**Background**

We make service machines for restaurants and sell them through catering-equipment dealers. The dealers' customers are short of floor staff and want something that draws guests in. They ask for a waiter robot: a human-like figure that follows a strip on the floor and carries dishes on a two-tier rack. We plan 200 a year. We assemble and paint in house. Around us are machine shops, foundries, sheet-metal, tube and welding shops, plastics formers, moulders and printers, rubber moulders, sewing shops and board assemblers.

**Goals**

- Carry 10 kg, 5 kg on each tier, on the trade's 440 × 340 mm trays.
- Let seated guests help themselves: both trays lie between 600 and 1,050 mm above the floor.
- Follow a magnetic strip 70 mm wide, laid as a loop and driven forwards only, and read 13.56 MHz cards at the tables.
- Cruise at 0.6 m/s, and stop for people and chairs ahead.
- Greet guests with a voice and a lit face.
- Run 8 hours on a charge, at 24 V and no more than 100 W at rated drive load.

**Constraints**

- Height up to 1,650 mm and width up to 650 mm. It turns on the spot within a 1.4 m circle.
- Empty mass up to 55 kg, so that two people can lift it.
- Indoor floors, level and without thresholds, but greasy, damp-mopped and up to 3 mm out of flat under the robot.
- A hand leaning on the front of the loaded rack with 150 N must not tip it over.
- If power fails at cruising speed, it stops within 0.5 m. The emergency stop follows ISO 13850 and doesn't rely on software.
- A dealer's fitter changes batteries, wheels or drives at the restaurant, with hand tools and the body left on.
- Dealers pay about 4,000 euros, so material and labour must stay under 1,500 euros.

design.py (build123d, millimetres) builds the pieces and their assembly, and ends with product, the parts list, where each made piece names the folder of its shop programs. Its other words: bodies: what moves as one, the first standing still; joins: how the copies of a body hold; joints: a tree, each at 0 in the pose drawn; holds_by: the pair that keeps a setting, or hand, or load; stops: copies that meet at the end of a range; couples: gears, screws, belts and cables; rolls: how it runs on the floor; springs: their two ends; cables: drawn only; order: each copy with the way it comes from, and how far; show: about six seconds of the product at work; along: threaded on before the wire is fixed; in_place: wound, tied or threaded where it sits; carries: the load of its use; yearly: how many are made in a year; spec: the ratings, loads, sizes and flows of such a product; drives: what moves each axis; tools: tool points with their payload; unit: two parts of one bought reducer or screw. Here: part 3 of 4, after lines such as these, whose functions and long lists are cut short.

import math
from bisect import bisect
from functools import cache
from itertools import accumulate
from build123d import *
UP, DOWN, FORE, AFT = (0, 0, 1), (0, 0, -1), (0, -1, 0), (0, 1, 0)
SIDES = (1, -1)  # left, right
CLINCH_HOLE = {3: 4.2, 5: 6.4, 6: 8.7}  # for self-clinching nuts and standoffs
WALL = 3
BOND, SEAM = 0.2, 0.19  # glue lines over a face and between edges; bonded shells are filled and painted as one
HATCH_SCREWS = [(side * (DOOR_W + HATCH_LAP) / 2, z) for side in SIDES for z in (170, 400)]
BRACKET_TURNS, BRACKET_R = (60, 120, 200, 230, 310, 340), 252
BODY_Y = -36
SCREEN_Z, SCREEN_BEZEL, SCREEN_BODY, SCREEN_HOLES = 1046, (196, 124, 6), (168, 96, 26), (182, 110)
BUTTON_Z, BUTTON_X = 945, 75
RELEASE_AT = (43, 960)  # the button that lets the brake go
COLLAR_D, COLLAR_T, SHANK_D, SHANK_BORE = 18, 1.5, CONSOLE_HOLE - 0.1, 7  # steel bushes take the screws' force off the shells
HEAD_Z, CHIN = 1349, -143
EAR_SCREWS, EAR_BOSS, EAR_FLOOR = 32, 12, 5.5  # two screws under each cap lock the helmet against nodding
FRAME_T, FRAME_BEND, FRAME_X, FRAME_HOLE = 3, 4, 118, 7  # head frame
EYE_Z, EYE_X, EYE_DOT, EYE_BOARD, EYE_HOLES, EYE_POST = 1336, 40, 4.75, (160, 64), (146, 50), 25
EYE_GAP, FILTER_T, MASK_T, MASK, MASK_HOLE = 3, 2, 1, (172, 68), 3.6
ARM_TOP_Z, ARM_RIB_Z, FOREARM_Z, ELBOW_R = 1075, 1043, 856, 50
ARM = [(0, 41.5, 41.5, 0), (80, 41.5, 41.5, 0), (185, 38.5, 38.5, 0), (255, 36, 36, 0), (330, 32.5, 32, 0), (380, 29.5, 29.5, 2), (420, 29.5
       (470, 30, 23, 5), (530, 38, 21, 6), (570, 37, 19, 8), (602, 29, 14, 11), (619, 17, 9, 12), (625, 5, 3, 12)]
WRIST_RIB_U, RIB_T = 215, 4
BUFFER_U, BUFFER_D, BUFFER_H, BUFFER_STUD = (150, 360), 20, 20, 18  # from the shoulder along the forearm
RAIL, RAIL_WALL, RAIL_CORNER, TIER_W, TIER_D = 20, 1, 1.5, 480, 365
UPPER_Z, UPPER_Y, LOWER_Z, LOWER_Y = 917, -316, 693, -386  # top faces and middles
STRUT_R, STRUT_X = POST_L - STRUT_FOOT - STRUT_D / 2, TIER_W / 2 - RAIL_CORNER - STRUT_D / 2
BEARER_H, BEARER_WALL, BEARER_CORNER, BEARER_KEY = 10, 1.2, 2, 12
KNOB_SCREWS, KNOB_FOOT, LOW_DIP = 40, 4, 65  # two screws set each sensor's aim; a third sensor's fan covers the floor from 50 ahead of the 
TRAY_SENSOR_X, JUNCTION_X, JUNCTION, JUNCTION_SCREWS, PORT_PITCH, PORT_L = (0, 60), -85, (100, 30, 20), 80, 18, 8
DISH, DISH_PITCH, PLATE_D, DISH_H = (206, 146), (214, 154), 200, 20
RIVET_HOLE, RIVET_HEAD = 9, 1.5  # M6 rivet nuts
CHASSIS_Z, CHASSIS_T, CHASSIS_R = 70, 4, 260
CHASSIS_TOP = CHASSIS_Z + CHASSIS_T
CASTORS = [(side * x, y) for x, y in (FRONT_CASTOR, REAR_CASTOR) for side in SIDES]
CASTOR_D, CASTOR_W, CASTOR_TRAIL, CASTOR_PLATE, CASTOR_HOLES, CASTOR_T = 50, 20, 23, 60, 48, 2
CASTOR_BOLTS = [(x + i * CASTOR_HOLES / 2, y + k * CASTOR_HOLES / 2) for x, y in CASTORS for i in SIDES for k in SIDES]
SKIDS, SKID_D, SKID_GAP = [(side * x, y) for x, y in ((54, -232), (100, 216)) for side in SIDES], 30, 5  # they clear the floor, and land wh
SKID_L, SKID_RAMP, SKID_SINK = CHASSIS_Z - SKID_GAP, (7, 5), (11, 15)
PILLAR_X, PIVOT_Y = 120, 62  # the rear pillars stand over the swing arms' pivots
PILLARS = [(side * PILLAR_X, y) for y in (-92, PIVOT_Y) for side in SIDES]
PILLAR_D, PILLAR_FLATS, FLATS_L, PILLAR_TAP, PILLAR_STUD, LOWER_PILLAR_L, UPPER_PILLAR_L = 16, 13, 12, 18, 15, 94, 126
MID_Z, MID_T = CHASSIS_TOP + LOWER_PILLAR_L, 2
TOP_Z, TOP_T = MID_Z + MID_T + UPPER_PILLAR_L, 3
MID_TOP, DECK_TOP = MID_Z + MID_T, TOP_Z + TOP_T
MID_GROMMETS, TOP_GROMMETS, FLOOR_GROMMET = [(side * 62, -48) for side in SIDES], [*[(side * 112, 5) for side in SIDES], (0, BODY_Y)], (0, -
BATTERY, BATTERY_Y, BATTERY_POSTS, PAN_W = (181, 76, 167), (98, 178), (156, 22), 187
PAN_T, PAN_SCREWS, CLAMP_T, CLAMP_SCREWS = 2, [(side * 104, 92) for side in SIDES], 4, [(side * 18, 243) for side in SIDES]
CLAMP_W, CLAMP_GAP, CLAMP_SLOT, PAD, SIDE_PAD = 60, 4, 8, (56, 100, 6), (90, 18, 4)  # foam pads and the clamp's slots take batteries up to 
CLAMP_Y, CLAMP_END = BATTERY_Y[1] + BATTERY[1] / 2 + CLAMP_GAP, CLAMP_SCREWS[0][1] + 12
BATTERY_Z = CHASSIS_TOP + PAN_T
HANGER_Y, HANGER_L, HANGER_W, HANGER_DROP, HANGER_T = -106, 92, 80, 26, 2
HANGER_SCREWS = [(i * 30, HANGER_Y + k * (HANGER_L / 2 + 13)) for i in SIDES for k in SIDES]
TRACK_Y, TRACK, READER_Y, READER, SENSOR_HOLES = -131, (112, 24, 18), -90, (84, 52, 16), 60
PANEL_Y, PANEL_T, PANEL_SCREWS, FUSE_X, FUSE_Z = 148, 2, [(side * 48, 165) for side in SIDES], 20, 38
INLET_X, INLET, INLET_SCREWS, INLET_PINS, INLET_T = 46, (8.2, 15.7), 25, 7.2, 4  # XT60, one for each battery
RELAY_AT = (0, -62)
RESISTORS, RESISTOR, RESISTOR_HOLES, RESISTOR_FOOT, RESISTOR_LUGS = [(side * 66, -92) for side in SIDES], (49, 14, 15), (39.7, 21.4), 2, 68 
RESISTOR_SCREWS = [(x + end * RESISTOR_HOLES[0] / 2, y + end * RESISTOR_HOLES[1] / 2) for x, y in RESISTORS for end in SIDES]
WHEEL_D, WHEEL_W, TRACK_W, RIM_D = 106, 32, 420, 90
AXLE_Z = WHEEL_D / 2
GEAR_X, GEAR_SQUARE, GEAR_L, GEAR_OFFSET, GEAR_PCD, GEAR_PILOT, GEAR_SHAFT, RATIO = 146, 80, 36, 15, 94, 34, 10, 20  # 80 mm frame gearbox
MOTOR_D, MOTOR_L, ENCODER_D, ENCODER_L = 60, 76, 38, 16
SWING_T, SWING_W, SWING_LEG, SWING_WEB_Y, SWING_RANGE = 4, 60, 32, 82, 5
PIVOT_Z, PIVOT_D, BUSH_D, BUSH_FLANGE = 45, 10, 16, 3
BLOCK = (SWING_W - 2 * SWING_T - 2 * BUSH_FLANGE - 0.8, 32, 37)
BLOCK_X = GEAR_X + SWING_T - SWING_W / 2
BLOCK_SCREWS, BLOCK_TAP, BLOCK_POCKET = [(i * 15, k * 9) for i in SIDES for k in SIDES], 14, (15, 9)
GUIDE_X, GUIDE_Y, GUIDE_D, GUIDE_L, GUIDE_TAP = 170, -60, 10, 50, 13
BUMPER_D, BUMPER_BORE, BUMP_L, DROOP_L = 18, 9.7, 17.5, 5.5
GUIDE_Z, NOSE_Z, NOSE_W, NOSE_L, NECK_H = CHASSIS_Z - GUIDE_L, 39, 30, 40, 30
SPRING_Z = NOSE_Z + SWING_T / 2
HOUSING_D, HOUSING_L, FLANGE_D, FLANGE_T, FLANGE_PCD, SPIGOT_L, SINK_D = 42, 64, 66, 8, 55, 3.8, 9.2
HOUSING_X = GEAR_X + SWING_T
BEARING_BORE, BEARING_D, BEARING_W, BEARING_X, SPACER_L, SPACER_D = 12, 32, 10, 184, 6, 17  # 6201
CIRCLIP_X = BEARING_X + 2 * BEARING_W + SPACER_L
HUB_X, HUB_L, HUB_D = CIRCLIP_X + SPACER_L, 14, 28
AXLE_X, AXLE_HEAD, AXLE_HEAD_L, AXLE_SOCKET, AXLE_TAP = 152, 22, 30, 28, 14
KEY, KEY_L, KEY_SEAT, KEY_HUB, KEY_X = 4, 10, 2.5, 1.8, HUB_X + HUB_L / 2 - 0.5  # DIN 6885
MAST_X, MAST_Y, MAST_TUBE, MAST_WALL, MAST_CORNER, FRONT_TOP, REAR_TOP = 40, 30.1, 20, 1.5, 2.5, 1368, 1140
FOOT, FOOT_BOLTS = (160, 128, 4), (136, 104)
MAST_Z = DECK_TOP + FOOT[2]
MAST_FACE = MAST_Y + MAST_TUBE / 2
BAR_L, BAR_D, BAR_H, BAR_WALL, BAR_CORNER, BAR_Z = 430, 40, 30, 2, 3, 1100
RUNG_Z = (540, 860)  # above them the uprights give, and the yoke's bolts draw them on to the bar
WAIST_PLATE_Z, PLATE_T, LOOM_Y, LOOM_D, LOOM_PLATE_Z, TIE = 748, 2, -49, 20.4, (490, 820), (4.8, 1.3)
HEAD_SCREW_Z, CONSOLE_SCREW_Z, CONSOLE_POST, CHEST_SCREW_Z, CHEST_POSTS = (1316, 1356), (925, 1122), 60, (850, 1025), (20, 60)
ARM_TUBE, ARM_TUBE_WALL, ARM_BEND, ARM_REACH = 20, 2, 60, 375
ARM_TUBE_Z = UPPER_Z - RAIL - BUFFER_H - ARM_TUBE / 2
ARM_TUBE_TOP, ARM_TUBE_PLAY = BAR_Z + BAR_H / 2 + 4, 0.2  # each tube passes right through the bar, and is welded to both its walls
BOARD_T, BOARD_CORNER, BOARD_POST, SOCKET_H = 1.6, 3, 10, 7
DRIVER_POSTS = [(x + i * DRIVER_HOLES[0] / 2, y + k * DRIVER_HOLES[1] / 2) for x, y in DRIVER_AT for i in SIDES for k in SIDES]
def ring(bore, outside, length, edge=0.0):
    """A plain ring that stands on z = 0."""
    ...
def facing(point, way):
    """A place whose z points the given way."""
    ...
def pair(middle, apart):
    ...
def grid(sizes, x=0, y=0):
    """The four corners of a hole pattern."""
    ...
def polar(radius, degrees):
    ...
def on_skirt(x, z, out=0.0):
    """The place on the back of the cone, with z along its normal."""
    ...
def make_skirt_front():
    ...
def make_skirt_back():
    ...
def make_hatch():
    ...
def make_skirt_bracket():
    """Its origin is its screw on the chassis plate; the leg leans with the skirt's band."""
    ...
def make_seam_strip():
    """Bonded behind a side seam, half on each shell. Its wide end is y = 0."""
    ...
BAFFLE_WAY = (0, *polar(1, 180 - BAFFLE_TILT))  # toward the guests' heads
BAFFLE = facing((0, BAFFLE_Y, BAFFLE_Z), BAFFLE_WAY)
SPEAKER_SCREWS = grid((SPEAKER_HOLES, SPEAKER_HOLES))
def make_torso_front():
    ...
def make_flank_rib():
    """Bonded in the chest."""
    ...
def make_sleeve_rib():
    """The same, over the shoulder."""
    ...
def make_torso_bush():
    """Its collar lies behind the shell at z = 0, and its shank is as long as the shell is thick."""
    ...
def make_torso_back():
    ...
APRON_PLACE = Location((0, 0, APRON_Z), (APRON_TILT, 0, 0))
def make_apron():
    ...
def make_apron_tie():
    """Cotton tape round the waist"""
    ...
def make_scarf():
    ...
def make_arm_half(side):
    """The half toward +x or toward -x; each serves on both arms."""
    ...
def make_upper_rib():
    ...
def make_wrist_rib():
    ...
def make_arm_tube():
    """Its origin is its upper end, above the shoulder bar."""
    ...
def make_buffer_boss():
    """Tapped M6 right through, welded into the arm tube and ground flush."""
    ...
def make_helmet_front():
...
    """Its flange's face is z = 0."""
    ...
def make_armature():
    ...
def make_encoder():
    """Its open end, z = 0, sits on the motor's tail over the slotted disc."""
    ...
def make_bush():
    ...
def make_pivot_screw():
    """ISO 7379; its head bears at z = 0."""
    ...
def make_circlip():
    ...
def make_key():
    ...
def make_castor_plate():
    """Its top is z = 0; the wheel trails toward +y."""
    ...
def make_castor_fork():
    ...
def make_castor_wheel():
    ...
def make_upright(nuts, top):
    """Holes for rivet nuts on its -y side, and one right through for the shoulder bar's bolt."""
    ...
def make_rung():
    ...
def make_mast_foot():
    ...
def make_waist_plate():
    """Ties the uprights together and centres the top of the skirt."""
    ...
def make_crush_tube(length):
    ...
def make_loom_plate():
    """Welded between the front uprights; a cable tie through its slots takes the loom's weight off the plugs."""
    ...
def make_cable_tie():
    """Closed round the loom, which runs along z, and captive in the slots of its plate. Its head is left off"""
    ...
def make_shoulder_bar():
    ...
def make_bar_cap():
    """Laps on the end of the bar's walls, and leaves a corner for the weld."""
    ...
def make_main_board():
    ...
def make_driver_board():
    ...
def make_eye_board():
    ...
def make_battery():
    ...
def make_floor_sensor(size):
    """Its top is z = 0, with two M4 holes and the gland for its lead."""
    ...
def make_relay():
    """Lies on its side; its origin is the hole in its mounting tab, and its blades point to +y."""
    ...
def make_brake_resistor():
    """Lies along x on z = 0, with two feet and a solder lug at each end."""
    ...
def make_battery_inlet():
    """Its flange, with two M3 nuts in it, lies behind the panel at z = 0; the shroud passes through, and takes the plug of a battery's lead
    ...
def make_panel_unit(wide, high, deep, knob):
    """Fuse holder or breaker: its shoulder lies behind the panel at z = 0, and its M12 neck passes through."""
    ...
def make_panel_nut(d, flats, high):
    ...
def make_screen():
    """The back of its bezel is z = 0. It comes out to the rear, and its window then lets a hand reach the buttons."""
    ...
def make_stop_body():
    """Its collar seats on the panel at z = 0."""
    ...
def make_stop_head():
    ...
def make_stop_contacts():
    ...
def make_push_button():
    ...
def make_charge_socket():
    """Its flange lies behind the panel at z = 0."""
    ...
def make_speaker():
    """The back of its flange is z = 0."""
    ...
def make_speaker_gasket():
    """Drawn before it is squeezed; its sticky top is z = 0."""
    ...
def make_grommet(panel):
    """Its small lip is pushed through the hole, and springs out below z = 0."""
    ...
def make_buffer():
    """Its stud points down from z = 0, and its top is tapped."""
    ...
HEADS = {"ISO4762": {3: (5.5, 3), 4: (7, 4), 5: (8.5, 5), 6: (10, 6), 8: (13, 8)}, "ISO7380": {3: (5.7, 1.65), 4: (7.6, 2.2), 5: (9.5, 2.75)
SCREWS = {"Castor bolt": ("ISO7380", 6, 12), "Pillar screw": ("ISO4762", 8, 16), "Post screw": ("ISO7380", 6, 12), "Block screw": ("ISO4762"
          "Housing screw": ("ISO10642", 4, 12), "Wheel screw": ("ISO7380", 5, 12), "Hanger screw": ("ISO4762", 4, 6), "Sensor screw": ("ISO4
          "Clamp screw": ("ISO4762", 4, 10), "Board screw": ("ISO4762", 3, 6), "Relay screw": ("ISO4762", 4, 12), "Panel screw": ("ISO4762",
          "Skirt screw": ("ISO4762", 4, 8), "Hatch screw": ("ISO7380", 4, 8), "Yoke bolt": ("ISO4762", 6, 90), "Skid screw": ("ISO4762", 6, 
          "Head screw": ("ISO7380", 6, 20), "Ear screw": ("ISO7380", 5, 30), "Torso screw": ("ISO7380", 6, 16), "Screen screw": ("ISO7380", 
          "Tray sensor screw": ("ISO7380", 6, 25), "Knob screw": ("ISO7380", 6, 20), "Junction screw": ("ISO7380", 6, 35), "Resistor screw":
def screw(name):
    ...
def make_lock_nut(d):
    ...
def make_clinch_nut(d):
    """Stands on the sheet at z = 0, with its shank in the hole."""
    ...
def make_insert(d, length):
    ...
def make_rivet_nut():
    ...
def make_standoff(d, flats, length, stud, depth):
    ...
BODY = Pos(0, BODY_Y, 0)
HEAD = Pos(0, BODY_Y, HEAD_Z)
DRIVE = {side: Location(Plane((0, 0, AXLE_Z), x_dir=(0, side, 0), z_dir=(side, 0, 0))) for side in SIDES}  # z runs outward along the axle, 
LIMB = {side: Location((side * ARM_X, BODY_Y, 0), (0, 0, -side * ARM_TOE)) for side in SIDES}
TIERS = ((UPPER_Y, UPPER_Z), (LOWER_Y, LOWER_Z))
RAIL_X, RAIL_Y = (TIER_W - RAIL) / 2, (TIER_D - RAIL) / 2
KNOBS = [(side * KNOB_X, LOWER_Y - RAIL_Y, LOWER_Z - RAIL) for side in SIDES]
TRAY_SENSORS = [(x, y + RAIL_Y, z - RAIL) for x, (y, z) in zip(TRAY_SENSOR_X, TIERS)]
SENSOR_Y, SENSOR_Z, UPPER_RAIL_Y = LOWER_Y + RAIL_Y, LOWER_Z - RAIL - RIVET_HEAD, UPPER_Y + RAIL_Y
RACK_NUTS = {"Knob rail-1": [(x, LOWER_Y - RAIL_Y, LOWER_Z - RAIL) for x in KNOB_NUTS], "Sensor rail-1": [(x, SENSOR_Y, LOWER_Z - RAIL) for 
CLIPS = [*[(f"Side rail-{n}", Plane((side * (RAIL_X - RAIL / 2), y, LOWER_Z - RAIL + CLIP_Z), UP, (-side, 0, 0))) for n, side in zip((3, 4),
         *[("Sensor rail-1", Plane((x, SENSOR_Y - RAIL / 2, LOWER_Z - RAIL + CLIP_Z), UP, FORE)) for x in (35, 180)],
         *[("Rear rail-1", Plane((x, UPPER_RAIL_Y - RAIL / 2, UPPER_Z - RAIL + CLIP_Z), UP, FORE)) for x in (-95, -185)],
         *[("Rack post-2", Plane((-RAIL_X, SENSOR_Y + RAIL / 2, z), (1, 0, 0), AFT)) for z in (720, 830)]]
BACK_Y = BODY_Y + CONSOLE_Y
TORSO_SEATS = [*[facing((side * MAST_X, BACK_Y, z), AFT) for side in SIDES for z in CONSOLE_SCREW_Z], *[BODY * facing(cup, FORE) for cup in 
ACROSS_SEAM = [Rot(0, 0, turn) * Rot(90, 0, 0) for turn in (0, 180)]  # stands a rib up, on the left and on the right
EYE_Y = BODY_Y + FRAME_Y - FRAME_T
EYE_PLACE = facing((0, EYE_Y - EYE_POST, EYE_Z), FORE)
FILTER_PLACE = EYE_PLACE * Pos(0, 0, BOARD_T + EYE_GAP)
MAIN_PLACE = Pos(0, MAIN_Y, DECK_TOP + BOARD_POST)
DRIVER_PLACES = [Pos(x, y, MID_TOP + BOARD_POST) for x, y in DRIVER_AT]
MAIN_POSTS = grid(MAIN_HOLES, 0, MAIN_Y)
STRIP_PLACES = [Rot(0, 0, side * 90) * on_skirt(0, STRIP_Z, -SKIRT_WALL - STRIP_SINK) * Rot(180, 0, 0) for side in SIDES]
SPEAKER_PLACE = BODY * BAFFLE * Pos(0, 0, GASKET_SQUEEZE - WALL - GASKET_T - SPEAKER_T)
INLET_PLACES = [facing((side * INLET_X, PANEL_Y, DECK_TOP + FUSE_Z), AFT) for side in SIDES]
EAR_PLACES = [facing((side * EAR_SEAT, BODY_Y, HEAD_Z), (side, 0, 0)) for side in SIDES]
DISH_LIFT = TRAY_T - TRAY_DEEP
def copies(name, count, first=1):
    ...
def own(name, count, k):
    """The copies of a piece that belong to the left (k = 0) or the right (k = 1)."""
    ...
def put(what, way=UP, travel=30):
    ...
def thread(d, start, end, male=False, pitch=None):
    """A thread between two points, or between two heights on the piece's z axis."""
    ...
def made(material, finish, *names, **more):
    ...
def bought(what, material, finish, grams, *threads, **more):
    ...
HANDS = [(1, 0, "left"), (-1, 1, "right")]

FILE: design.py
GEAR_MOTOR_PARTS = ("Gearbox", "Gearbox output", "Motor", "Armature", "Encoder")
GEAR_MOTOR = f"spur gearbox {RATIO}:1, 80 mm frame, with DC motor 24 V 25 W 3000 rpm and encoder"
CASTOR = "swivel plate castor, rubber wheel 50 x 20, 70 high, 40 kg"
STOP_BUTTON = "emergency stop button 22 mm, 40 mm head, twist release, 2 NC"
POWER_BUTTON = "panel push button 19 mm, latching, flush, 5 A, lit 12 V"
RELEASE_BUTTON = "panel push button 19 mm, momentary, flush, 2 NC, 5 A"
CHARGE_SOCKET = "GX aviation connector, 16 mm panel socket, 3 pins, 125 V, 7 A"
RIVET_NUT = "blind rivet nut M6, flat head, sheet 0.5-3, steel"
STEEL, STAINLESS, ALUMINIUM, CUTTING_STEEL = "mild steel S235", "stainless steel 304", "aluminium 6061-T6", "free-cutting steel 11SMnPb30"
WHITE, ORANGE = "#f4f1e8 paint", "#f0600e paint"
UPRIGHTS = copies("Front upright", 2) + copies("Rear upright", 2)
HATCH_WAYS = [tuple(on_skirt(x, z, 1).position - on_skirt(x, z).position) for x, z in HATCH_SCREWS]
BRACKET_STEPS = [put(f"Skirt bracket-{n}", (*polar(-1, turn), 0)) for n, turn in enumerate(BRACKET_TURNS, 1)]
CASTOR_NAMES = ["front left", "front right", "rear left", "rear right"]
BEHIND_BAFFLE = tuple(-v for v in BAFFLE_WAY)
TORSO_WAY = (0, -88, 0), (0, 0, 800)
HELMET_RIBS, TORSO_RIBS = ["Crown rib-1", *copies("Jaw rib", 2)], copies("Flank rib", 2) + copies("Sleeve rib", 2)

if __name__ == "__main__":
    castor_plate, castor_fork, castor_wheel, nut6, clinch6, rivet_nut = make_castor_plate(), make_castor_fork(), make_castor_wheel(), make_lock_nut(6), make_clinch_nut(6), make_rivet_nut()
    lower_pillar, upper_pillar, guide_post, block, bush = make_pillar(LOWER_PILLAR_L, 0), make_pillar(UPPER_PILLAR_L, PILLAR_STUD), make_guide_post(), make_pivot_block(), make_bush()
    housing, axle, wheel, tyre, spacer, circlip, key = make_bearing_housing(), make_axle(), make_wheel(), make_tyre(), make_spacer(), make_circlip(), make_key()
    gearbox, output, motor, armature, encoder = make_gearbox(), make_gearbox_output(), make_motor(), make_armature(), make_encoder()
    inner_ring, outer_ring = ring(BEARING_BORE, 18.4, BEARING_W), ring(18.6, BEARING_D, BEARING_W, 0.3)
    bearing_x = (BEARING_X, BEARING_X + BEARING_W + SPACER_L)
    front_upright, rear_upright, rung, bracket, battery = make_upright(CHEST_SCREW_Z + HEAD_SCREW_Z, FRONT_TOP), make_upright(CONSOLE_SCREW_Z, REAR_TOP), make_rung(), make_skirt_bracket(), make_battery()
    arm_tube, arm_left, arm_right, buffer, ear_ring, ear_cap = make_arm_tube(), make_arm_half(1), make_arm_half(-1), make_buffer(), make_ear_ring(), make_ear_cap()
    side_rail, strut, tray, platter, clip = make_side_rail(), make_strut(), make_tray(), make_platter(), make_cable_clip()
    flank_rib, sleeve_rib, jaw_rib, torso_bush, pad = make_flank_rib(), make_sleeve_rib(), make_jaw_rib(), make_torso_bush(), make_battery_pad(PAD)
    board_post, eye_post, console_post = make_standoff(3, 5.5, BOARD_POST, 6, 6), make_standoff(3, 5.5, EYE_POST, 6, 6), make_standoff(6, 10, CONSOLE_POST, 15, 12)
    assembly = Compound(children=[
        Pos(0, 0, CHASSIS_Z) * make_chassis_plate(),  # Chassis plate-1
        *[Pos(x, y, CHASSIS_Z) * castor_plate for x, y in CASTORS],  # Castor plate
        *[Pos(x, y, CHASSIS_Z) * castor_fork for x, y in CASTORS],  # Castor fork
        *[Location((x, y + CASTOR_TRAIL, CASTOR_D / 2), (0, 90, 0)) * castor_wheel for x, y in CASTORS],  # Castor wheel
        *[facing((x, y, CHASSIS_Z - CASTOR_T), DOWN) * screw("Castor bolt") for x, y in CASTOR_BOLTS],  # Castor bolt
        *[Pos(x, y, CHASSIS_TOP) * clinch6 for x, y in CASTOR_BOLTS],  # Castor nut
        *[Pos(x, y, SKID_GAP) * make_skid() for x, y in SKIDS],  # Skid
        *[facing((x, y, SKID_GAP + SKID_SINK[1]), DOWN) * screw("Skid screw") for x, y in SKIDS],  # Skid screw
        *[Pos(x, y, CHASSIS_TOP) * clinch6 for x, y in SKIDS],  # Skid nut
        Pos(0, HANGER_Y, CHASSIS_Z) * make_sensor_hanger(),  # Sensor hanger-1
        Pos(0, TRACK_Y, CHASSIS_Z - HANGER_DROP) * make_floor_sensor(TRACK),  # Track sensor-1
        Pos(0, READER_Y, CHASSIS_Z - HANGER_DROP) * make_floor_sensor(READER),  # Card reader-1
        *[Pos(side * SENSOR_HOLES / 2, y, CHASSIS_Z - HANGER_DROP + HANGER_T) * screw("Sensor screw") for y in (TRACK_Y, READER_Y) for side in SIDES],  # Sensor screw
        *[facing((x, y, CHASSIS_Z - HANGER_T), DOWN) * screw("Hanger screw") for x, y in HANGER_SCREWS],  # Hanger screw
        Pos(*FLOOR_GROMMET, CHASSIS_Z) * make_grommet(CHASSIS_T),  # Chassis grommet-1
        Pos(GEAR_X, 0, 0) * make_left_swing_arm(),  # Left swing arm-1
        Pos(-GEAR_X, 0, 0) * make_right_swing_arm(),  # Right swing arm-1
        *[Pos(side * BLOCK_X, PIVOT_Y, CHASSIS_Z) * block for side in SIDES],  # Pivot block
        *[facing((side * BLOCK_X + end * BLOCK[0] / 2, PIVOT_Y, PIVOT_Z), (end, 0, 0)) * bush for side in SIDES for end in SIDES],  # Pivot bush
        *[facing((side * HOUSING_X, PIVOT_Y, PIVOT_Z), (side, 0, 0)) * make_pivot_screw() for side in SIDES],  # Pivot screw
        *[facing((side * (HOUSING_X - SWING_W), PIVOT_Y, PIVOT_Z), (-side, 0, 0)) * make_lock_nut(8) for side in SIDES],  # Pivot nut
        *[Pos(side * BLOCK_X + x, PIVOT_Y + y, CHASSIS_TOP) * screw("Block screw") for side in SIDES for x, y in BLOCK_SCREWS],  # Block screw
        *[DRIVE[side] * Pos(0, 0, GEAR_X) * gearbox for side in SIDES],  # Gearbox
        *[DRIVE[side] * Pos(0, 0, GEAR_X) * output for side in SIDES],  # Gearbox output
        *[DRIVE[side] * Pos(0, GEAR_OFFSET, GEAR_X - GEAR_L) * motor for side in SIDES],  # Motor
        *[DRIVE[side] * Pos(0, GEAR_OFFSET, GEAR_X - GEAR_L) * armature for side in SIDES],  # Armature
        *[DRIVE[side] * Pos(0, GEAR_OFFSET, GEAR_X - GEAR_L - MOTOR_L) * encoder for side in SIDES],  # Encoder
        *[DRIVE[side] * Pos(x, y, HOUSING_X) * screw("Gearbox screw") for side in SIDES for x, y in GEAR_SCREWS],  # Gearbox screw

        *[DRIVE[side] * Pos(0, 0, HOUSING_X) * housing for side in SIDES],  # Bearing housing
        *[DRIVE[side] * facing((x, y, GEAR_X + (SINK_D - HEADS["ISO10642"][4][0]) / 2), DOWN) * screw("Housing screw") for side in SIDES for x, y in FLANGE_SCREWS],  # Housing screw
        *[DRIVE[side] * Pos(0, 0, AXLE_X) * axle for side in SIDES],  # Axle
        *[DRIVE[side] * Pos(0, 0, x) * inner_ring for side in SIDES for x in bearing_x],  # Inner ring
        *[DRIVE[side] * Pos(0, 0, x) * outer_ring for side in SIDES for x in bearing_x],  # Outer ring
        *[DRIVE[side] * Pos(0, 0, x + BEARING_W) * spacer for side in SIDES for x in bearing_x],  # Spacer
        *[DRIVE[side] * Pos(0, 0, CIRCLIP_X + 0.05) * circlip for side in SIDES],  # Circlip
        *[DRIVE[side] * Location((0, BEARING_BORE / 2 - KEY_SEAT, KEY_X), (-90, 0, 90)) * key for side in SIDES],  # Wheel key
        *[DRIVE[side] * Location((0, 0, HUB_X), (0, 0, 90)) * wheel for side in SIDES],  # Wheel
        *[DRIVE[side] * Pos(0, 0, TRACK_W / 2) * tyre for side in SIDES],  # Tyre
        *[DRIVE[side] * Pos(0, 0, HUB_X + HUB_L) * ring(5.3, 20, 1.2) for side in SIDES],  # Wheel washer
        *[DRIVE[side] * Pos(0, 0, HUB_X + HUB_L + 1.2) * screw("Wheel screw") for side in SIDES],  # Wheel screw
        *[Pos(side * GUIDE_X, GUIDE_Y, GUIDE_Z) * guide_post for side in SIDES],  # Guide post
        *[Pos(side * GUIDE_X, GUIDE_Y, GUIDE_Z) * make_droop_stop() for side in SIDES],  # Droop stop
        *[Pos(side * GUIDE_X, GUIDE_Y, CHASSIS_Z - BUMP_L) * make_bump_stop() for side in SIDES],  # Bump stop
        *[Pos(side * GUIDE_X, GUIDE_Y, SPRING_Z) * make_drive_spring() for side in SIDES],  # Drive spring
        *[Pos(side * GUIDE_X, GUIDE_Y, GUIDE_Z - 1.5) * ring(6.4, 25, 1.5) for side in SIDES],  # Stop washer
        *[facing((side * GUIDE_X, GUIDE_Y, z), way) * screw("Post screw") for z, way in ((CHASSIS_TOP, UP), (GUIDE_Z - 1.5, DOWN)) for side in SIDES],  # Post screw
        *[Pos(x, y, CHASSIS_TOP) * lower_pillar for x, y in PILLARS],  # Lower pillar
        *[Pos(x, y, MID_TOP) * upper_pillar for x, y in PILLARS],  # Upper pillar
        *[facing((x, y, z), way) * screw("Pillar screw") for z, way in ((CHASSIS_Z, DOWN), (DECK_TOP, UP)) for x, y in PILLARS],  # Pillar screw
        Pos(0, 0, MID_Z) * make_middle_deck(),  # Middle deck-1
        Pos(0, 0, TOP_Z) * make_top_deck(),  # Top deck-1
        *[Pos(x, y, MID_Z) * make_grommet(MID_T) for x, y in (*MID_GROMMETS, FLOOR_GROMMET)],  # Middle grommet
        Pos(0, LOOM_Y, WAIST_PLATE_Z) * make_grommet(PLATE_T),  # Waist grommet-1
        *[Pos(x, y, TOP_Z) * make_grommet(TOP_T) for x, y in TOP_GROMMETS],  # Top grommet
        Pos(0, 0, CHASSIS_TOP) * make_battery_tray(),  # Battery tray-1
        *[Location(Plane((side * PAN_W / 2, 156, BATTERY_Z + 4), (0, side, 0), (side, 0, 0))) * make_battery_pad(SIDE_PAD) for side in SIDES],  # Side pad
        *[Pos(x, y, BATTERY_Z) * screw("Tray screw") for x, y in PAN_SCREWS],  # Tray screw
        *[Location((0, y, BATTERY_Z), (0, 0, turn)) * battery for y, turn in zip(BATTERY_Y, (180, 0))],  # Battery
        Pos(0, 0, BATTERY_Z) * make_battery_clamp(),  # Battery clamp-1
        Pos(0, BATTERY_Y[0] + 8, BATTERY_Z + BATTERY[2] + CLAMP_GAP) * pad,  # Battery pad-1
        facing((0, CLAMP_Y, BATTERY_Z + (BATTERY[2] + PAD[1]) / 2), AFT) * pad,  # Battery pad-2
        facing((0, BATTERY_Y[1] - BATTERY[1] / 2, BATTERY_Z + (BATTERY[2] + PAD[1]) / 2), AFT) * pad,  # Battery pad-3
        *[Pos(x, y, BATTERY_Z + CLAMP_T) * screw("Clamp screw") for x, y in CLAMP_SCREWS],  # Clamp screw
        *[Pos(x, y, MID_Z) * ring(3, CLINCH_HOLE[3], MID_T + BOARD_POST) for x, y in DRIVER_POSTS],  # Driver standoff
        *[Pos(x, y, DECK_TOP) * board_post for x, y in MAIN_POSTS],  # Board standoff
        *[place * make_driver_board() for place in DRIVER_PLACES],  # Driver board
        MAIN_PLACE * make_main_board(),  # Main board-1
        *[Pos(x, y, z + BOARD_POST + BOARD_T) * screw("Board screw") for z, posts in ((MID_TOP, DRIVER_POSTS), (DECK_TOP, MAIN_POSTS)) for x, y in posts],  # Board screw
        Pos(*RELAY_AT, MID_TOP) * make_relay(),  # Relay-1
        Pos(*RELAY_AT, MID_TOP + 2) * screw("Relay screw"),  # Relay screw-1
        *[Pos(x, y, MID_TOP) * make_brake_resistor() for x, y in RESISTORS],  # Brake resistor
        *[Pos(x, y, MID_TOP + RESISTOR_FOOT) * screw("Resistor screw") for x, y in RESISTOR_SCREWS],  # Resistor screw
        *[facing((x, y, MID_Z), DOWN) * make_clinch_nut(3) for x, y in RESISTOR_SCREWS],  # Resistor nut
        Pos(0, PANEL_Y, DECK_TOP) * make_service_panel(),  # Service panel-1
        *[Pos(x, y, DECK_TOP + PANEL_T) * screw("Panel screw") for x, y in PANEL_SCREWS],  # Panel screw
        *[facing(p, DOWN) * make_lock_nut(4) for p in [(*RELAY_AT, MID_Z), *[(x, y, TOP_Z) for x, y in PANEL_SCREWS]]],  # Deck nut
        facing((FUSE_X, PANEL_Y, DECK_TOP + FUSE_Z), AFT) * make_panel_unit(16, 16, 30, 11),  # Fuse holder-1
        facing((-FUSE_X, PANEL_Y, DECK_TOP + FUSE_Z), AFT) * make_panel_unit(28, 15, 30, 8),  # Breaker-1
        *[facing((side * FUSE_X, PANEL_Y + PANEL_T, DECK_TOP + FUSE_Z), AFT) * make_panel_nut(12, 15, 2.5) for side in SIDES],  # Panel nut
        *[place * make_battery_inlet() for place in INLET_PLACES],  # Battery inlet
        *[place * Pos(0, y, PANEL_T) * screw("Inlet screw") for place in INLET_PLACES for y in pair(0, INLET_SCREWS)],  # Inlet screw
        Pos(0, BODY_Y, DECK_TOP) * make_mast_foot(),  # Mast foot-1
        *[Pos(side * MAST_X, BODY_Y - MAST_Y, MAST_Z) * front_upright for side in SIDES],  # Front upright
        *[Location((side * MAST_X, BODY_Y + MAST_Y, MAST_Z), (0, 0, 180)) * rear_upright for side in SIDES],  # Rear upright
        *[facing((side * MAST_X, BODY_Y, z), AFT) * rung for z in RUNG_Z for side in SIDES],  # Rung
        Pos(0, 0, WAIST_PLATE_Z) * make_waist_plate(),  # Waist plate-1
        *[facing((side * MAST_X, BODY_Y + way[1] * (MAST_Y - MAST_TUBE / 2), BAR_Z), way) * make_crush_tube(MAST_TUBE) for way in (FORE, AFT) for side in SIDES],  # Mast crush tube
        *[facing((0, LOOM_Y - LOOM_D / 2, z), FORE) * make_loom_plate() for z in LOOM_PLATE_Z],  # Loom plate
        *[Pos(0, LOOM_Y, z) * make_cable_tie() for z in LOOM_PLATE_Z],  # Cable tie
        *[facing((side * MAST_X, BODY_Y + way[1] * MAST_FACE, z), way) * rivet_nut for way, heights in ((FORE, HEAD_SCREW_Z), (AFT, CONSOLE_SCREW_Z), (FORE, CHEST_SCREW_Z)) for side in SIDES for z in heights],  # Mast rivet nut
        *[Pos(x, y, MAST_Z) * screw("Mast bolt") for x, y in grid(FOOT_BOLTS, 0, BODY_Y)],  # Mast bolt
        *[facing((x, y, TOP_Z), DOWN) * nut6 for x, y in grid(FOOT_BOLTS, 0, BODY_Y)],  # Mast nut
        make_skirt_front(),  # Skirt front-1
        make_skirt_back(),  # Skirt back-1
        *[Location((*polar(BRACKET_R, a), CHASSIS_TOP), (0, 0, a)) * bracket for a in BRACKET_TURNS],  # Skirt bracket
        *[facing((*polar(BRACKET_R, a), CHASSIS_Z), DOWN) * screw("Skirt screw") for a in BRACKET_TURNS],  # Skirt screw
        *[place * make_seam_strip() for place in STRIP_PLACES],  # Seam strip
        make_hatch(),  # Hatch-1
        *[on_skirt(x, z) * make_insert(4, 4) for x, z in HATCH_SCREWS],  # Hatch insert
        *[on_skirt(x, z, BOND + WALL) * ring(4.2, 9, 1) for x, z in HATCH_SCREWS],  # Hatch washer
        *[on_skirt(x, z, BOND + WALL + 1) * screw("Hatch screw") for x, z in HATCH_SCREWS],  # Hatch screw
        Pos(0, BODY_Y, BAR_Z) * make_shoulder_bar(),  # Shoulder bar-1
        *[LIMB[side] * Pos(0, 0, ARM_TUBE_TOP) * arm_tube for side in SIDES],  # Arm tube
        *[facing((side * BAR_L / 2, BODY_Y, BAR_Z), (side, 0, 0)) * make_bar_cap() for side in SIDES],  # Bar cap
        *[facing((side * MAST_X, BODY_Y - BAR_D / 2, BAR_Z), AFT) * make_crush_tube(BAR_D) for side in SIDES],  # Bar crush tube
        *[Pos(*buffer_at(side, k), ARM_TUBE_Z - ARM_TUBE / 2) * make_buffer_boss() for side in SIDES for k in (0, 1)],  # Buffer boss
        *[facing((side * MAST_X, BODY_Y - MAST_FACE, BAR_Z), FORE) * screw("Yoke bolt") for side in SIDES],  # Yoke bolt
        *[facing((side * MAST_X, BODY_Y + MAST_FACE, BAR_Z), AFT) * nut6 for side in SIDES],  # Yoke nut
        *[Pos(*buffer_at(side, k), ARM_TUBE_Z + ARM_TUBE / 2) * buffer for side in SIDES for k in (0, 1)],  # Buffer
        *[LIMB[side] * Location((0, 0, ARM_RIB_Z - RIB_T / 2), (0, 0, 180)) * make_upper_rib() for side in SIDES],  # Upper rib
        *[LIMB[side] * Location((0, -WRIST_RIB_U, FOREARM_Z + ARM[5][3]), (90, 0, 0)) * make_wrist_rib() for side in SIDES],  # Wrist rib
        *[LIMB[side] * arm_left for side in SIDES],  # Arm left half
        *[LIMB[side] * arm_right for side in SIDES],  # Arm right half
        HEAD * make_head_frame(),  # Head frame-1
        *[facing((side * MAST_X, EYE_Y, z), FORE) * screw("Head screw") for side in SIDES for z in HEAD_SCREW_Z],  # Head screw
        *[EYE_PLACE * Pos(x, y, -EYE_POST) * eye_post for x, y in grid(EYE_HOLES)],  # Eye standoff
        EYE_PLACE * make_eye_board(),  # Eye board-1
        *[EYE_PLACE * Pos(x, y, BOARD_T) * ring(3.2, 6, EYE_GAP) for x, y in grid(EYE_HOLES)],  # Eye spacer
        FILTER_PLACE * make_eye_filter(),  # Eye filter-1
        FILTER_PLACE * Pos(0, 0, FILTER_T) * make_eye_mask(),  # Eye mask-1
        *[FILTER_PLACE * Pos(x, y, FILTER_T + MASK_T) * screw("Eye screw") for x, y in grid(EYE_HOLES)],  # Eye screw
        *[place * ear_ring for place in EAR_PLACES],  # Ear ring
        *[place * Pos(0, 0, EAR_FLOOR) * ear_cap for place in EAR_PLACES],  # Ear cap
        *[facing((side * (FRAME_X - FRAME_T), y, HEAD_Z), (-side, 0, 0)) * make_clinch_nut(5) for side in SIDES for y in pair(BODY_Y, EAR_SCREWS)],  # Ear nut
        *[place * Pos(x, 0, EAR_FLOOR) * screw("Ear screw") for place in EAR_PLACES for x in pair(0, EAR_SCREWS)],  # Ear screw
        HEAD * make_helmet_front(),  # Helmet front-1
        HEAD * make_helmet_back(),  # Helmet back-1
        HEAD * ACROSS_SEAM[0] * make_crown_rib(),  # Crown rib-1
        *[HEAD * turn * jaw_rib for turn in ACROSS_SEAM],  # Jaw rib
        HEAD * make_face_liner(),  # Face liner-1
        HEAD * make_visor(),  # Visor-1
        *[seat * Pos(0, 0, -WALL - COLLAR_T - CONSOLE_POST) * console_post for seat in TORSO_SEATS[:4] + TORSO_SEATS[6:]],  # Torso standoff
        *[seat * Pos(0, 0, -WALL - COLLAR_T - CHEST_POSTS[0]) * make_standoff(6, 10, CHEST_POSTS[0], 15, 12) for seat in TORSO_SEATS[4:6]],  # Waist standoff
        BODY * make_torso_front(),  # Torso front-1
        BODY * make_torso_back(),  # Torso back-1
        *[BODY * turn * flank_rib for turn in ACROSS_SEAM],  # Flank rib
        *[BODY * turn * sleeve_rib for turn in ACROSS_SEAM],  # Sleeve rib
        *[seat * Pos(0, 0, -WALL) * torso_bush for seat in TORSO_SEATS],  # Torso bush
        *[seat * ring(6.4, 18, 1.6) for seat in TORSO_SEATS],  # Torso washer
        *[seat * Pos(0, 0, 1.6) * screw("Torso screw") for seat in TORSO_SEATS],  # Torso screw
        BODY * BAFFLE * Pos(0, 0, -WALL) * make_speaker_gasket(),  # Speaker gasket-1
        SPEAKER_PLACE * make_speaker(),  # Speaker-1
        *[BODY * BAFFLE * Pos(spot) * screw("Speaker screw") for spot in SPEAKER_SCREWS],  # Speaker screw
        *[SPEAKER_PLACE * facing((x, y, 0), DOWN) * make_lock_nut(3) for x, y in SPEAKER_SCREWS],  # Speaker nut
        facing((0, BACK_Y, SCREEN_Z), AFT) * make_screen(),  # Touch screen-1
        *[facing((x, BACK_Y, z), AFT) * make_insert(3, 4) for x, z in grid(SCREEN_HOLES, 0, SCREEN_Z)],  # Screen insert
        *[facing((x, BACK_Y + SCREEN_BEZEL[2], z), AFT) * screw("Screen screw") for x, z in grid(SCREEN_HOLES, 0, SCREEN_Z)],  # Screen screw
        facing((0, BACK_Y, BUTTON_Z), AFT) * make_stop_body(),  # Stop button body-1
        facing((0, BACK_Y, BUTTON_Z), AFT) * make_stop_head(),  # Stop button head-1
        facing((0, BACK_Y, BUTTON_Z), AFT) * make_stop_contacts(),  # Stop button contacts-1
        facing((0, BACK_Y - WALL, BUTTON_Z), FORE) * ring(22, 29, 6),  # Stop button nut-1
        facing((BUTTON_X, BACK_Y, BUTTON_Z), AFT) * make_push_button(),  # Power button-1
        facing((BUTTON_X, BACK_Y - WALL, BUTTON_Z), FORE) * make_panel_nut(19, 22, 3),  # Power button nut-1
        facing((RELEASE_AT[0], BACK_Y, RELEASE_AT[1]), AFT) * make_push_button(),  # Release button-1
        facing((RELEASE_AT[0], BACK_Y - WALL, RELEASE_AT[1]), FORE) * make_panel_nut(19, 22, 3),  # Release button nut-1
        facing((-BUTTON_X, BACK_Y - WALL, BUTTON_Z), AFT) * make_charge_socket(),  # Charge socket-1
        facing((-BUTTON_X, BACK_Y, BUTTON_Z), AFT) * make_panel_nut(16, 18, 2),  # Charge socket nut-1
        BODY * APRON_PLACE * make_apron(),  # Apron-1
        BODY * make_apron_tie(),  # Apron tie-1
        BODY * make_scarf(),  # Scarf-1
        Pos(0, UPPER_Y - RAIL_Y, UPPER_Z - RAIL / 2) * make_front_rail(),  # Front rail-1
        Pos(0, LOWER_Y - RAIL_Y, LOWER_Z - RAIL / 2) * make_knob_rail(),  # Knob rail-1
        Location((0, UPPER_RAIL_Y, UPPER_Z - RAIL / 2), (0, 0, 180)) * make_rear_rail(),  # Rear rail-1
        Location((0, SENSOR_Y, LOWER_Z - RAIL / 2), (0, 0, 180)) * make_sensor_rail(),  # Sensor rail-1
        *[Location((side * RAIL_X, y, z - RAIL / 2), (0, 0, side * 90)) * side_rail for y, z in TIERS for side in SIDES],  # Side rail
        Pos(0, buffer_at(1, 0)[1], UPPER_Z - RAIL + BEARER_H / 2) * make_bearer(0),  # Rear bearer-1
        Pos(0, buffer_at(1, 1)[1], UPPER_Z - RAIL + BEARER_H / 2) * make_bearer(1),  # Front bearer-1
        *[Pos(side * RAIL_X, LOWER_Y + RAIL_Y, LOWER_Z) * make_rack_post() for side in SIDES],  # Rack post
        *[Pos(side * STRUT_X, LOWER_Y - RAIL_Y, LOWER_Z) * strut for side in SIDES],  # Strut
        *[Pos(*buffer_at(side, k), UPPER_Z - RAIL + BEARER_WALL) * screw("Rack screw") for side in SIDES for k in (0, 1)],  # Rack screw
        *[facing(p, DOWN) * rivet_nut for places in RACK_NUTS.values() for p in places],  # Rack rivet nut
        *[Pos(x, y, z - RIVET_HEAD) * make_obstacle_sensor() for x, y, z in KNOBS],  # Obstacle sensor
        Pos(0, SENSOR_Y, SENSOR_Z) * make_obstacle_sensor(LOW_DIP),  # Low sensor-1
        *[facing((x, y, SENSOR_Z - KNOB_FOOT), DOWN) * screw("Knob screw") for x, y, z in RACK_NUTS["Knob rail-1"] + RACK_NUTS["Sensor rail-1"][:2]],  # Knob screw
        Pos(JUNCTION_X, SENSOR_Y, SENSOR_Z) * make_junction_box(),  # Junction box-1
        *[facing((x, SENSOR_Y, SENSOR_Z - JUNCTION[2]), DOWN) * screw("Junction screw") for x in pair(JUNCTION_X, JUNCTION_SCREWS)],  # Junction screw
        *[Location(place) * clip for rail, place in CLIPS],  # Cable clip
        *[Pos(x, y, z - RIVET_HEAD) * make_tray_sensor() for x, y, z in TRAY_SENSORS],  # Tray sensor
        *[facing((x, y, z - RIVET_HEAD - 10), DOWN) * screw("Tray sensor screw") for x, y, z in TRAY_SENSORS],  # Tray sensor screw
        *[Pos(0, y, z) * tray for y, z in TIERS],  # Tray
        *[Pos(x, y, UPPER_Z + DISH_LIFT) * platter for x, y in grid(DISH_PITCH, 0, UPPER_Y)],  # Upper platter
        *[Pos(x, y, LOWER_Z + DISH_LIFT) * platter for x, y in grid(DISH_PITCH, 0, LOWER_Y)[:2]],  # Lower platter
        Pos(-105, LOWER_Y - 50, LOWER_Z + DISH_LIFT) * make_plate(),  # Plate-1
    ])

product = {
    "name": "Waiter robot",
    "yearly": 200,
    "pieces": {
        **made("ABS", WHITE, "Skirt front", "Skirt back", "Hatch", "Arm left half", "Arm right half"),
        **made("ABS", WHITE, "Helmet front", "Helmet back", inside="black paint"),
        **made("ABS", ORANGE, "Torso front", "Torso back"),
        **made("ABS", "#f0600e plastic", "Ear ring", "Ear cap"),
        **made("ABS", "black plastic", "Face liner", "Eye mask", "Upper rib", "Wrist rib", "Seam strip", "Crown rib", "Jaw rib", "Flank rib", "Sleeve rib"),
        **made("acrylic", "#2a1216 clear", "Visor"),
        **made("acrylic", "#ff1438 plastic", "Eye filter"),
        **made("fabric", "#b3121f cloth", "Apron"),
        **made(STAINLESS, "polished stainless steel", "Front rail", "Knob rail", "Rear rail", "Sensor rail", "Side rail", "Rack post", "Strut", "Front bearer", "Rear bearer"),
        **made(STEEL, "black paint", "Mast foot", "Front upright", "Rear upright", "Rung", "Waist plate", "Shoulder bar", "Bar cap", "Buffer boss", "Loom plate", "Bar crush tube"),
        **made(STEEL, "black paint", "Mast crush tube", folder="short_crush_tube"),
        **made("steel S355", "black paint", "Arm tube"),
        **made(STEEL, "zinc steel", "Chassis plate", "Middle deck", "Top deck", "Battery tray", "Battery clamp", "Service panel", "Skirt bracket", "Left swing arm", "Right swing arm"),
        **made("spring steel", "zinc steel", "Drive spring"),
        **made(CUTTING_STEEL, "blackened steel", "Lower pillar", "Guide post", "Spacer", "Torso bush"),
        **made(CUTTING_STEEL, "blackened steel", "Upper pillar", threads=[thread(8, -2, -PILLAR_STUD, True)]),
        **made("steel C45", "blackened steel", "Axle"),
        **made(ALUMINIUM, "aluminium", "Pivot block", "Bearing housing", "Wheel"),
        **made(ALUMINIUM, "black anodised aluminium", "Skid"),
        **made("aluminium 5052-H32", "aluminium", "Sensor hanger"),
        **made("aluminium 5052-H32", "black anodised aluminium", "Head frame"),
        **made("rubber NBR", "black rubber", "Tyre"),
        **made("rubber NR", "black rubber", "Droop stop", "Bump stop"),
        **made("FR4", "green circuit board", "Main board", "Driver board"),
        **made("FR4", "black circuit board", "Eye board"),
        **{name: {"bought": f"{standard} M{d}x{length}"} for name, (standard, d, length) in SCREWS.items()},
        **{name: {"bought": "ISO7040 M6"} for name in ("Mast nut", "Yoke nut")},
        **{name: {"bought": f"CLINCH M{d}"} for name, d in (("Castor nut", 6), ("Skid nut", 6), ("Ear nut", 5), ("Resistor nut", 3))},
        **{name: {"bought": "BEARING 6201"} for name in ("Inner ring", "Outer ring")},
        **{name: bought(RIVET_NUT, "steel", "zinc steel", 4.3, thread(6, -7.5, -14)) for name in ("Mast rivet nut", "Rack rivet nut")},
        **{name: bought(f"push-in rubber grommet, hole 30, bore 24, panel {panel}", "rubber", "black rubber", 4, flexible=True)
           for name, panel in (("Chassis grommet", CHASSIS_T), ("Middle grommet", MID_T), ("Top grommet", TOP_T), ("Waist grommet", PLATE_T))},
        **{name: bought(f"brass standoff M3 x {length}, hexagon 5.5, with a stud of 6", "brass", "brass", grams, thread(3, 0, -6, True), thread(3, length, length - 6))
           for name, length, grams in (("Board standoff", BOARD_POST, 2.2), ("Eye standoff", EYE_POST, 5.5))},
        **{name: bought("porcelain platter 206 x 146", "porcelain", "white glaze", 200, prop=True) for name in ("Upper platter", "Lower platter")},
        "Plate": bought("porcelain plate 200", "porcelain", "white glaze", 230, prop=True),
        "Tray": bought("stainless steel serving tray 440 x 340", STAINLESS, "polished stainless steel", 760),
        **{name: bought(f"steel standoff M6 x {length}, hexagon 10, with a stud of 15", "steel", "zinc steel", grams, thread(6, 0, -15, True), thread(6, length, length - 12))
           for name, length, grams in (("Torso standoff", CONSOLE_POST, 41), ("Waist standoff", CHEST_POSTS[0], 14))},
        "Pivot nut": {"bought": "ISO7040 M8"},
        "Deck nut": {"bought": "ISO10511 M4"},
        "Driver standoff": {"bought": f"STANDOFF M3x{MID_T + BOARD_POST}"},
        "Screen insert": {"bought": "INSERT M3x4"},
        "Battery pad": bought("self-adhesive foam strip 56 x 100 x 6", "foam", "black foam", 4),
        "Side pad": bought("self-adhesive foam strip 90 x 18 x 4", "foam", "black foam", 1),
        "Cable tie": bought("cable tie 4.8 x 200, nylon, 220 N", "PA6", "black plastic", 0.6, flexible=True),
        "Hatch insert": {"bought": "INSERT M4x4"},
        "Speaker nut": {"bought": "ISO10511 M3"},
        "Pivot screw": bought("shoulder screw ISO 7379 10 x 60, M8", "steel", "blackened steel", 51, thread(8, -SWING_W, -SWING_W - 13, True)),
        "Pivot bush": bought("flanged sintered bush 10 x 16 x 10, flange 22 x 3", "sintered bronze", "bronze", 11.6),
        "Circlip": bought("bore circlip DIN 472 32 x 1.2, groove 33.7 x 1.3", "spring steel", "blackened steel", 2.3, flexible=True),
        "Wheel key": bought("parallel key DIN6885 A 4 x 4 x 10, steel C45", "steel", "steel", 1.2),
        "Wheel washer": bought("penny washer M5, 5.3 x 20 x 1.2", "steel", "zinc steel", 2.8),
        "Stop washer": bought("penny washer M6, 6.4 x 25 x 1.5", "steel", "zinc steel", 5.4),
        "Torso washer": bought("large washer ISO 7093 M6, 6.4 x 18 x 1.6", "steel", "zinc steel", 2.8),
        "Hatch washer": bought("rubber washer M4, 4.2 x 9 x 1", "rubber", "white rubber", 0.1),
        "Eye spacer": bought("aluminium spacer 3.2 x 6 x 3", "aluminium", "aluminium", 0.2),
        "Buffer": bought("rubber buffer mount 20 x 20 M6, stud 18 mm and tapped hole", "rubber", "black rubber", 20, thread(6, 0, -BUFFER_STUD, True), thread(6, BUFFER_H, BUFFER_H - 6)),  # tapped 6 deep, so its screw engages 5
        "Gearbox": bought(GEAR_MOTOR, "aluminium", "grey paint", 520, *[thread(5, (x, y, 0), (x, y, -12)) for x, y in GEAR_SCREWS]),
        "Gearbox output": bought(GEAR_MOTOR, "steel", "steel", 70),
        "Motor": bought(GEAR_MOTOR, "steel", "black paint", 680),
        "Armature": bought(GEAR_MOTOR, "steel", "copper", 380),
        "Encoder": bought(GEAR_MOTOR, "ABS", "black plastic", 20),
        "Castor plate": bought(CASTOR, "steel", "zinc steel", 86),
        "Castor fork": bought(CASTOR, "steel", "zinc steel", 93),
        "Castor wheel": bought(CASTOR, "rubber", "grey rubber", 33),
        "Battery": bought("sealed lead-acid battery 12 V 22 Ah, 181 x 76 x 167", "ABS", "black plastic", 5800),

        "Track sensor": bought("magnetic track sensor 12 V 0.5 W, 8 points, serial output", "aluminium", "black paint", 120, *[thread(4, (side * SENSOR_HOLES / 2, 0, 0), (side * SENSOR_HOLES / 2, 0, -8)) for side in SIDES]),
        "Card reader": bought("RFID card reader 13.56 MHz, 5 V 0.5 W, serial output", "ABS", "grey plastic", 70, *[thread(4, (side * SENSOR_HOLES / 2, 0, 0), (side * SENSOR_HOLES / 2, 0, -8)) for side in SIDES]),
        "Obstacle sensor": bought("ultrasonic distance sensor 40 kHz, 5 V 0.1 W, on a two-hole foot, M8 plug", "ABS", "black plastic", 18),
        "Low sensor": bought(f"ultrasonic distance sensor 40 kHz, fan beam 60 x 30 degrees, 5 V 0.1 W, on a {LOW_DIP} degree two-hole foot, M8 plug", "ABS", "black plastic", 18),
        "Junction box": bought("passive sensor junction box, 5 x M8 sockets, 8-pin M12 socket", "PA6", "black plastic", 85),
        "Cable clip": bought("self-adhesive cable clip 11 x 12", "PA6", "black plastic", 0.5, flexible=True),
        "Tray sensor": bought("infrared reflex sensor 5 V 0.1 W, M8 plug", "ABS", "black plastic", 9),
        "Relay": bought("power relay, coil 24 V 1.6 W, contact 30 A, with mounting tab", "PA6", "black plastic", 36),
        "Brake resistor": bought("aluminium-clad wirewound resistor 6.8 ohm 50 W", "aluminium", "gold anodised aluminium", 32),
        "Battery inlet": bought("panel connector XT60E-M, 30 A, with two M3 nuts", "PA6", "yellow plastic", 7, *[thread(3, (0, y, 0), (0, y, -INLET_T)) for y in pair(0, INLET_SCREWS)]),
        "Fuse holder": bought("panel fuse holder with fuse 6 x 30, 15 A", "bakelite", "black plastic", 14, thread(12, 0, 9, True, 1)),
        "Breaker": bought("thermal circuit breaker 10 A, push to reset", "bakelite", "black plastic", 18, thread(12, 0, 9, True, 1)),
        "Panel nut": bought("panel nut M12 x 1", "brass", "nickel", 1.7, thread(12, 0, 2.5, False, 1)),
        "Touch screen": bought("touch screen 7 inch in a flanged case, 12 V 4 W, serial", "ABS", "black plastic", 480),
        "Speaker": bought("loudspeaker 66 mm square, 8 ohm 5 W", "steel", "black paint", 138),
        "Speaker gasket": bought("self-adhesive foam gasket for a 66 mm loudspeaker, 2 thick", "foam", "black foam", 0.4),
        "Stop button body": bought(STOP_BUTTON, "PA6", "yellow plastic", 14, thread(22, 0, -13, True, 1.5)),
        "Stop button head": bought(STOP_BUTTON, "PA6", "red plastic", 14),
        "Stop button contacts": bought(STOP_BUTTON, "PA6", "black plastic", 28),
        "Stop button nut": bought("ring nut M22 x 1.5 of the stop button", "PA6", "black plastic", 2, thread(22, 0, 6, False, 1.5)),
        **{name: bought(what, STAINLESS, "stainless steel", 22, thread(19, 0, -16, True, 1)) for name, what in (("Power button", POWER_BUTTON), ("Release button", RELEASE_BUTTON))},
        **{name: bought("panel nut M19 x 1", "brass", "nickel", 3.4, thread(19, 0, 3, False, 1)) for name in ("Power button nut", "Release button nut")},
        "Charge socket": bought(CHARGE_SOCKET, "zinc", "nickel", 9, thread(16, 0, 11.5, True, 1)),
        "Charge socket nut": bought("panel nut M16 x 1", "brass", "nickel", 1.4, thread(16, 0, 2, False, 1)),
        "Apron tie": bought("cotton tape 16 mm", "fabric", "#b3121f cloth", 5),
        "Scarf": bought("neckerchief 500 x 500", "fabric", "#5c1018 cloth", 30),
    },
    "bodies": {
        "frame": ["Chassis plate-1"],
        **{f"{name} swing": [f"{name.capitalize()} swing arm-1", *[f"{piece}-{k + 1}" for piece in ("Pivot screw", "Pivot nut", "Gearbox", "Motor", "Encoder", "Bearing housing", "Circlip")],
                             *own("Gearbox screw", 4, k), *own("Housing screw", 4, k), *own("Outer ring", 2, k)] for side, k, name in HANDS},
        **{f"{name} wheel": [*[f"{piece}-{k + 1}" for piece in ("Axle", "Wheel", "Tyre", "Wheel key", "Wheel washer", "Wheel screw", "Gearbox output")], *own("Inner ring", 2, k), *own("Spacer", 2, k)] for side, k, name in HANDS},
        **{f"{name} rotor": [f"Armature-{k + 1}"] for side, k, name in HANDS},
        **{f"{name} fork": [f"Castor fork-{n}"] for n, name in enumerate(CASTOR_NAMES, 1)},
        **{f"{name} castor": [f"Castor wheel-{n}"] for n, name in enumerate(CASTOR_NAMES, 1)},
        "stop button": ["Stop button head-1"],
    },
    "joins": [  # welds are TIG; glue is solvent cement between ABS, and methacrylate on metal
        *[[upright, plate, "weld"] for upright in UPRIGHTS for plate in ("Mast foot-1", "Waist plate-1")],
        *[[f"Rung-{n + 1}", f"{end} upright-{n % 2 + 1}", "weld"] for n in range(2 * len(RUNG_Z)) for end in ("Front", "Rear")],
        *[[piece, "Shoulder bar-1", "weld"] for piece in copies("Arm tube", 2) + copies("Bar cap", 2) + copies("Bar crush tube", 2)],
        *[[tube, upright, "weld"] for tube, upright in zip(copies("Mast crush tube", 4), UPRIGHTS)],
        *[[boss, f"Arm tube-{k + 1}", "weld"] for k in (0, 1) for boss in own("Buffer boss", 2, k)],
        *[[plate, upright, "weld"] for plate in copies("Loom plate", 2) for upright in UPRIGHTS[:2]],
        *[[nut, sheet, "press"] for sheet, nuts in (("Middle deck-1", copies("Driver standoff", 8) + copies("Resistor nut", 4)), ("Head frame-1", copies("Ear nut", 4)),
                                                    ("Chassis plate-1", copies("Castor nut", len(CASTOR_BOLTS)) + copies("Skid nut", len(SKIDS)))) for nut in nuts],  # self-clinching
        *[[side, end, "weld"] for k, ends in enumerate((("Front rail-1", "Rear rail-1", "Front bearer-1", "Rear bearer-1"), ("Knob rail-1", "Sensor rail-1"))) for side in own("Side rail", 2, k) for end in ends],
        *[[f"{piece}-{n}", f"Side rail-{n + 2 * tier}", "weld"] for piece in ("Rack post", "Strut") for n in (1, 2) for tier in (0, 1)],
        *[[nut, UPRIGHTS[n // 2 % 4], "crimp"] for n, nut in enumerate(copies("Mast rivet nut", 12))],
        *[[f"Rack rivet nut-{n}", rail, "crimp"] for n, rail in enumerate((rail for rail, places in RACK_NUTS.items() for p in places), 1)],
        *[[f"Cable clip-{n}", rail, "glue"] for n, (rail, place) in enumerate(CLIPS, 1)],
        *[[piece, f"Skirt {half}-1", "glue"] for piece in copies("Seam strip", 2) for half in ("front", "back")], ["Skirt front-1", "Skirt back-1", "glue"],
        *[[rib, f"Helmet {half}-1", "glue"] for rib in HELMET_RIBS for half in ("front", "back")], ["Helmet front-1", "Helmet back-1", "glue"],
        *[[piece, "Torso front-1", "glue"] for piece in (*TORSO_RIBS, *own("Torso bush", 4, 1), "Speaker gasket-1")], *[[bush, "Torso back-1", "glue"] for bush in own("Torso bush", 4, 0)],
        *[[pad, seat, "glue"] for pad, seat in zip(copies("Battery pad", 3), ("Battery clamp-1", "Battery clamp-1", "Battery-2"))], *[[pad, "Battery tray-1", "glue"] for pad in copies("Side pad", 2)],
        ["Face liner-1", "Helmet front-1", "glue"],
        ["Visor-1", "Face liner-1", "glue"],  # double-sided tape, which peels to reach the eyes and the head's screws
        *[[ear, half, "glue"] for ear in copies("Ear ring", 2) for half in ("Helmet front-1", "Helmet back-1")],
        *[[f"Ear cap-{n}", f"Ear ring-{n}", "glue"] for n in (1, 2)],  # double-sided tape, which peels to reach the ears' screws
        *[[f"Skirt bracket-{n}", "Skirt back-1" if 0 < turn < 180 else "Skirt front-1", "glue"] for n, turn in enumerate(BRACKET_TURNS, 1)],
        *[[insert, shell, "press"] for name, shell in (("Hatch insert", "Skirt back-1"), ("Screen insert", "Torso back-1")) for insert in copies(name, 4)],  # knurled and melted in
        *[[f"Arm left half-{n}", f"Arm right half-{n}", "glue"] for n in (1, 2)],
        *[[f"{rib} rib-{n}", f"{other}-{n}", "glue"] for rib in ("Upper", "Wrist") for other in ("Arm tube", "Arm left half", "Arm right half") for n in (1, 2)],
        *[[f"Tyre-{n}", f"Wheel-{n}", "overmould"] for n in (1, 2)],
        *[[f"{stop} stop-{n}", f"Guide post-{n}", "press"] for stop in ("Droop", "Bump") for n in (1, 2)],
        *[[piece, f"{seat}-{k + 1}", "press"] for name, seat in (("Inner ring", "Axle"), ("Pivot bush", "Pivot block")) for k in (0, 1) for piece in own(name, 2, k)],
        ["Apron tie-1", "Apron-1", "sew"],
        *[[tray, rail, "rests"] for tray, rails in (("Tray-1", ("Front rail-1", "Rear rail-1")), ("Tray-2", ("Knob rail-1", "Sensor rail-1"))) for rail in rails],
        *[[dish, "Tray-1", "rests"] for dish in copies("Upper platter", 4)],
        *[[dish, "Tray-2", "rests"] for dish in (*copies("Lower platter", 2), "Plate-1")],
    ],
    "joints": [
        *[{"name": f"{name} swing", "type": "hinge", "on": "frame", "moves": f"{name} swing", "at": [side * BLOCK_X, PIVOT_Y, PIVOT_Z], "axis": [1, 0, 0], "range": [-SWING_RANGE, SWING_RANGE], "holds_by": "load"} for side, k, name in HANDS],
        *[{"name": f"{name} wheel", "type": "hinge", "on": f"{name} swing", "moves": f"{name} wheel", "at": [side * (BEARING_X + BEARING_W), 0, AXLE_Z], "axis": [1, 0, 0]} for side, k, name in HANDS],
        *[{"name": f"{name} rotor", "type": "hinge", "on": f"{name} swing", "moves": f"{name} rotor", "at": [side * (GEAR_X - GEAR_L - MOTOR_L / 2), 0, AXLE_Z + GEAR_OFFSET], "axis": [1, 0, 0]} for side, k, name in HANDS],
        *[{"name": f"{name} swivel", "type": "hinge", "on": "frame", "moves": f"{name} fork", "at": [x, y, CHASSIS_Z - 8], "axis": [0, 0, 1]} for name, (x, y) in zip(CASTOR_NAMES, CASTORS)],
        *[{"name": f"{name} castor", "type": "hinge", "on": f"{name} fork", "moves": f"{name} castor", "at": [x, y + CASTOR_TRAIL, CASTOR_D / 2], "axis": [1, 0, 0]} for name, (x, y) in zip(CASTOR_NAMES, CASTORS)],
        {"name": "stop button", "type": "slide", "on": "frame", "moves": "stop button", "at": [0, BACK_Y + 10, BUTTON_Z], "axis": [0, -1, 0], "range": [0, 5], "holds_by": ["Stop button head-1", "Stop button body-1"]},
    ],
    "stops": [{"joint": f"{name} swing", "at": way * SWING_RANGE, "between": [f"{name.capitalize()} swing arm-1", f"{stop} stop-{k + 1}"]} for side, k, name in HANDS for way, stop in ((1, "Droop"), (-1, "Bump"))],
    "springs": [{"copy": f"Drive spring-{k + 1}", "from": [f"{name} swing", [side * GUIDE_X, GUIDE_Y, SPRING_Z]], "to": ["frame", [side * GUIDE_X, GUIDE_Y, CHASSIS_Z]]} for side, k, name in HANDS],
    "couples": [{"follows": f"{name} rotor", "drive": f"{name} wheel", "ratio": RATIO, "between": [f"Armature-{k + 1}", f"Gearbox output-{k + 1}"], "unit": True} for side, k, name in HANDS],
    "rolls": {"along": [0, -1, 0], "wheels": [*[[f"{name} wheel", f"Tyre-{k + 1}"] for side, k, name in HANDS], *[[f"{name} castor", f"Castor wheel-{n}"] for n, name in enumerate(CASTOR_NAMES, 1)]]},
    # 1.47 N m at 150 rpm is the gear motor's rating. The peak is the 3.6 A at which the driver chip chops. It serves level floors, and has no holding brake.
    "drives": [{"joint": f"{name} wheel", "by": [f"Motor-{k + 1}", f"Armature-{k + 1}"], "rated": 1.47, "peak": 3.5, "speed": 900, "brake": False} for side, k, name in HANDS],
    "tools": [{"on": f"Tray-{n}", "at": [0, y, z], "payload_kg": 5} for n, (y, z) in enumerate(TIERS, 1)],
    "carries": [{"on": ["Tray-1"], "newtons": 50}, {"on": ["Tray-2"], "newtons": 50}],
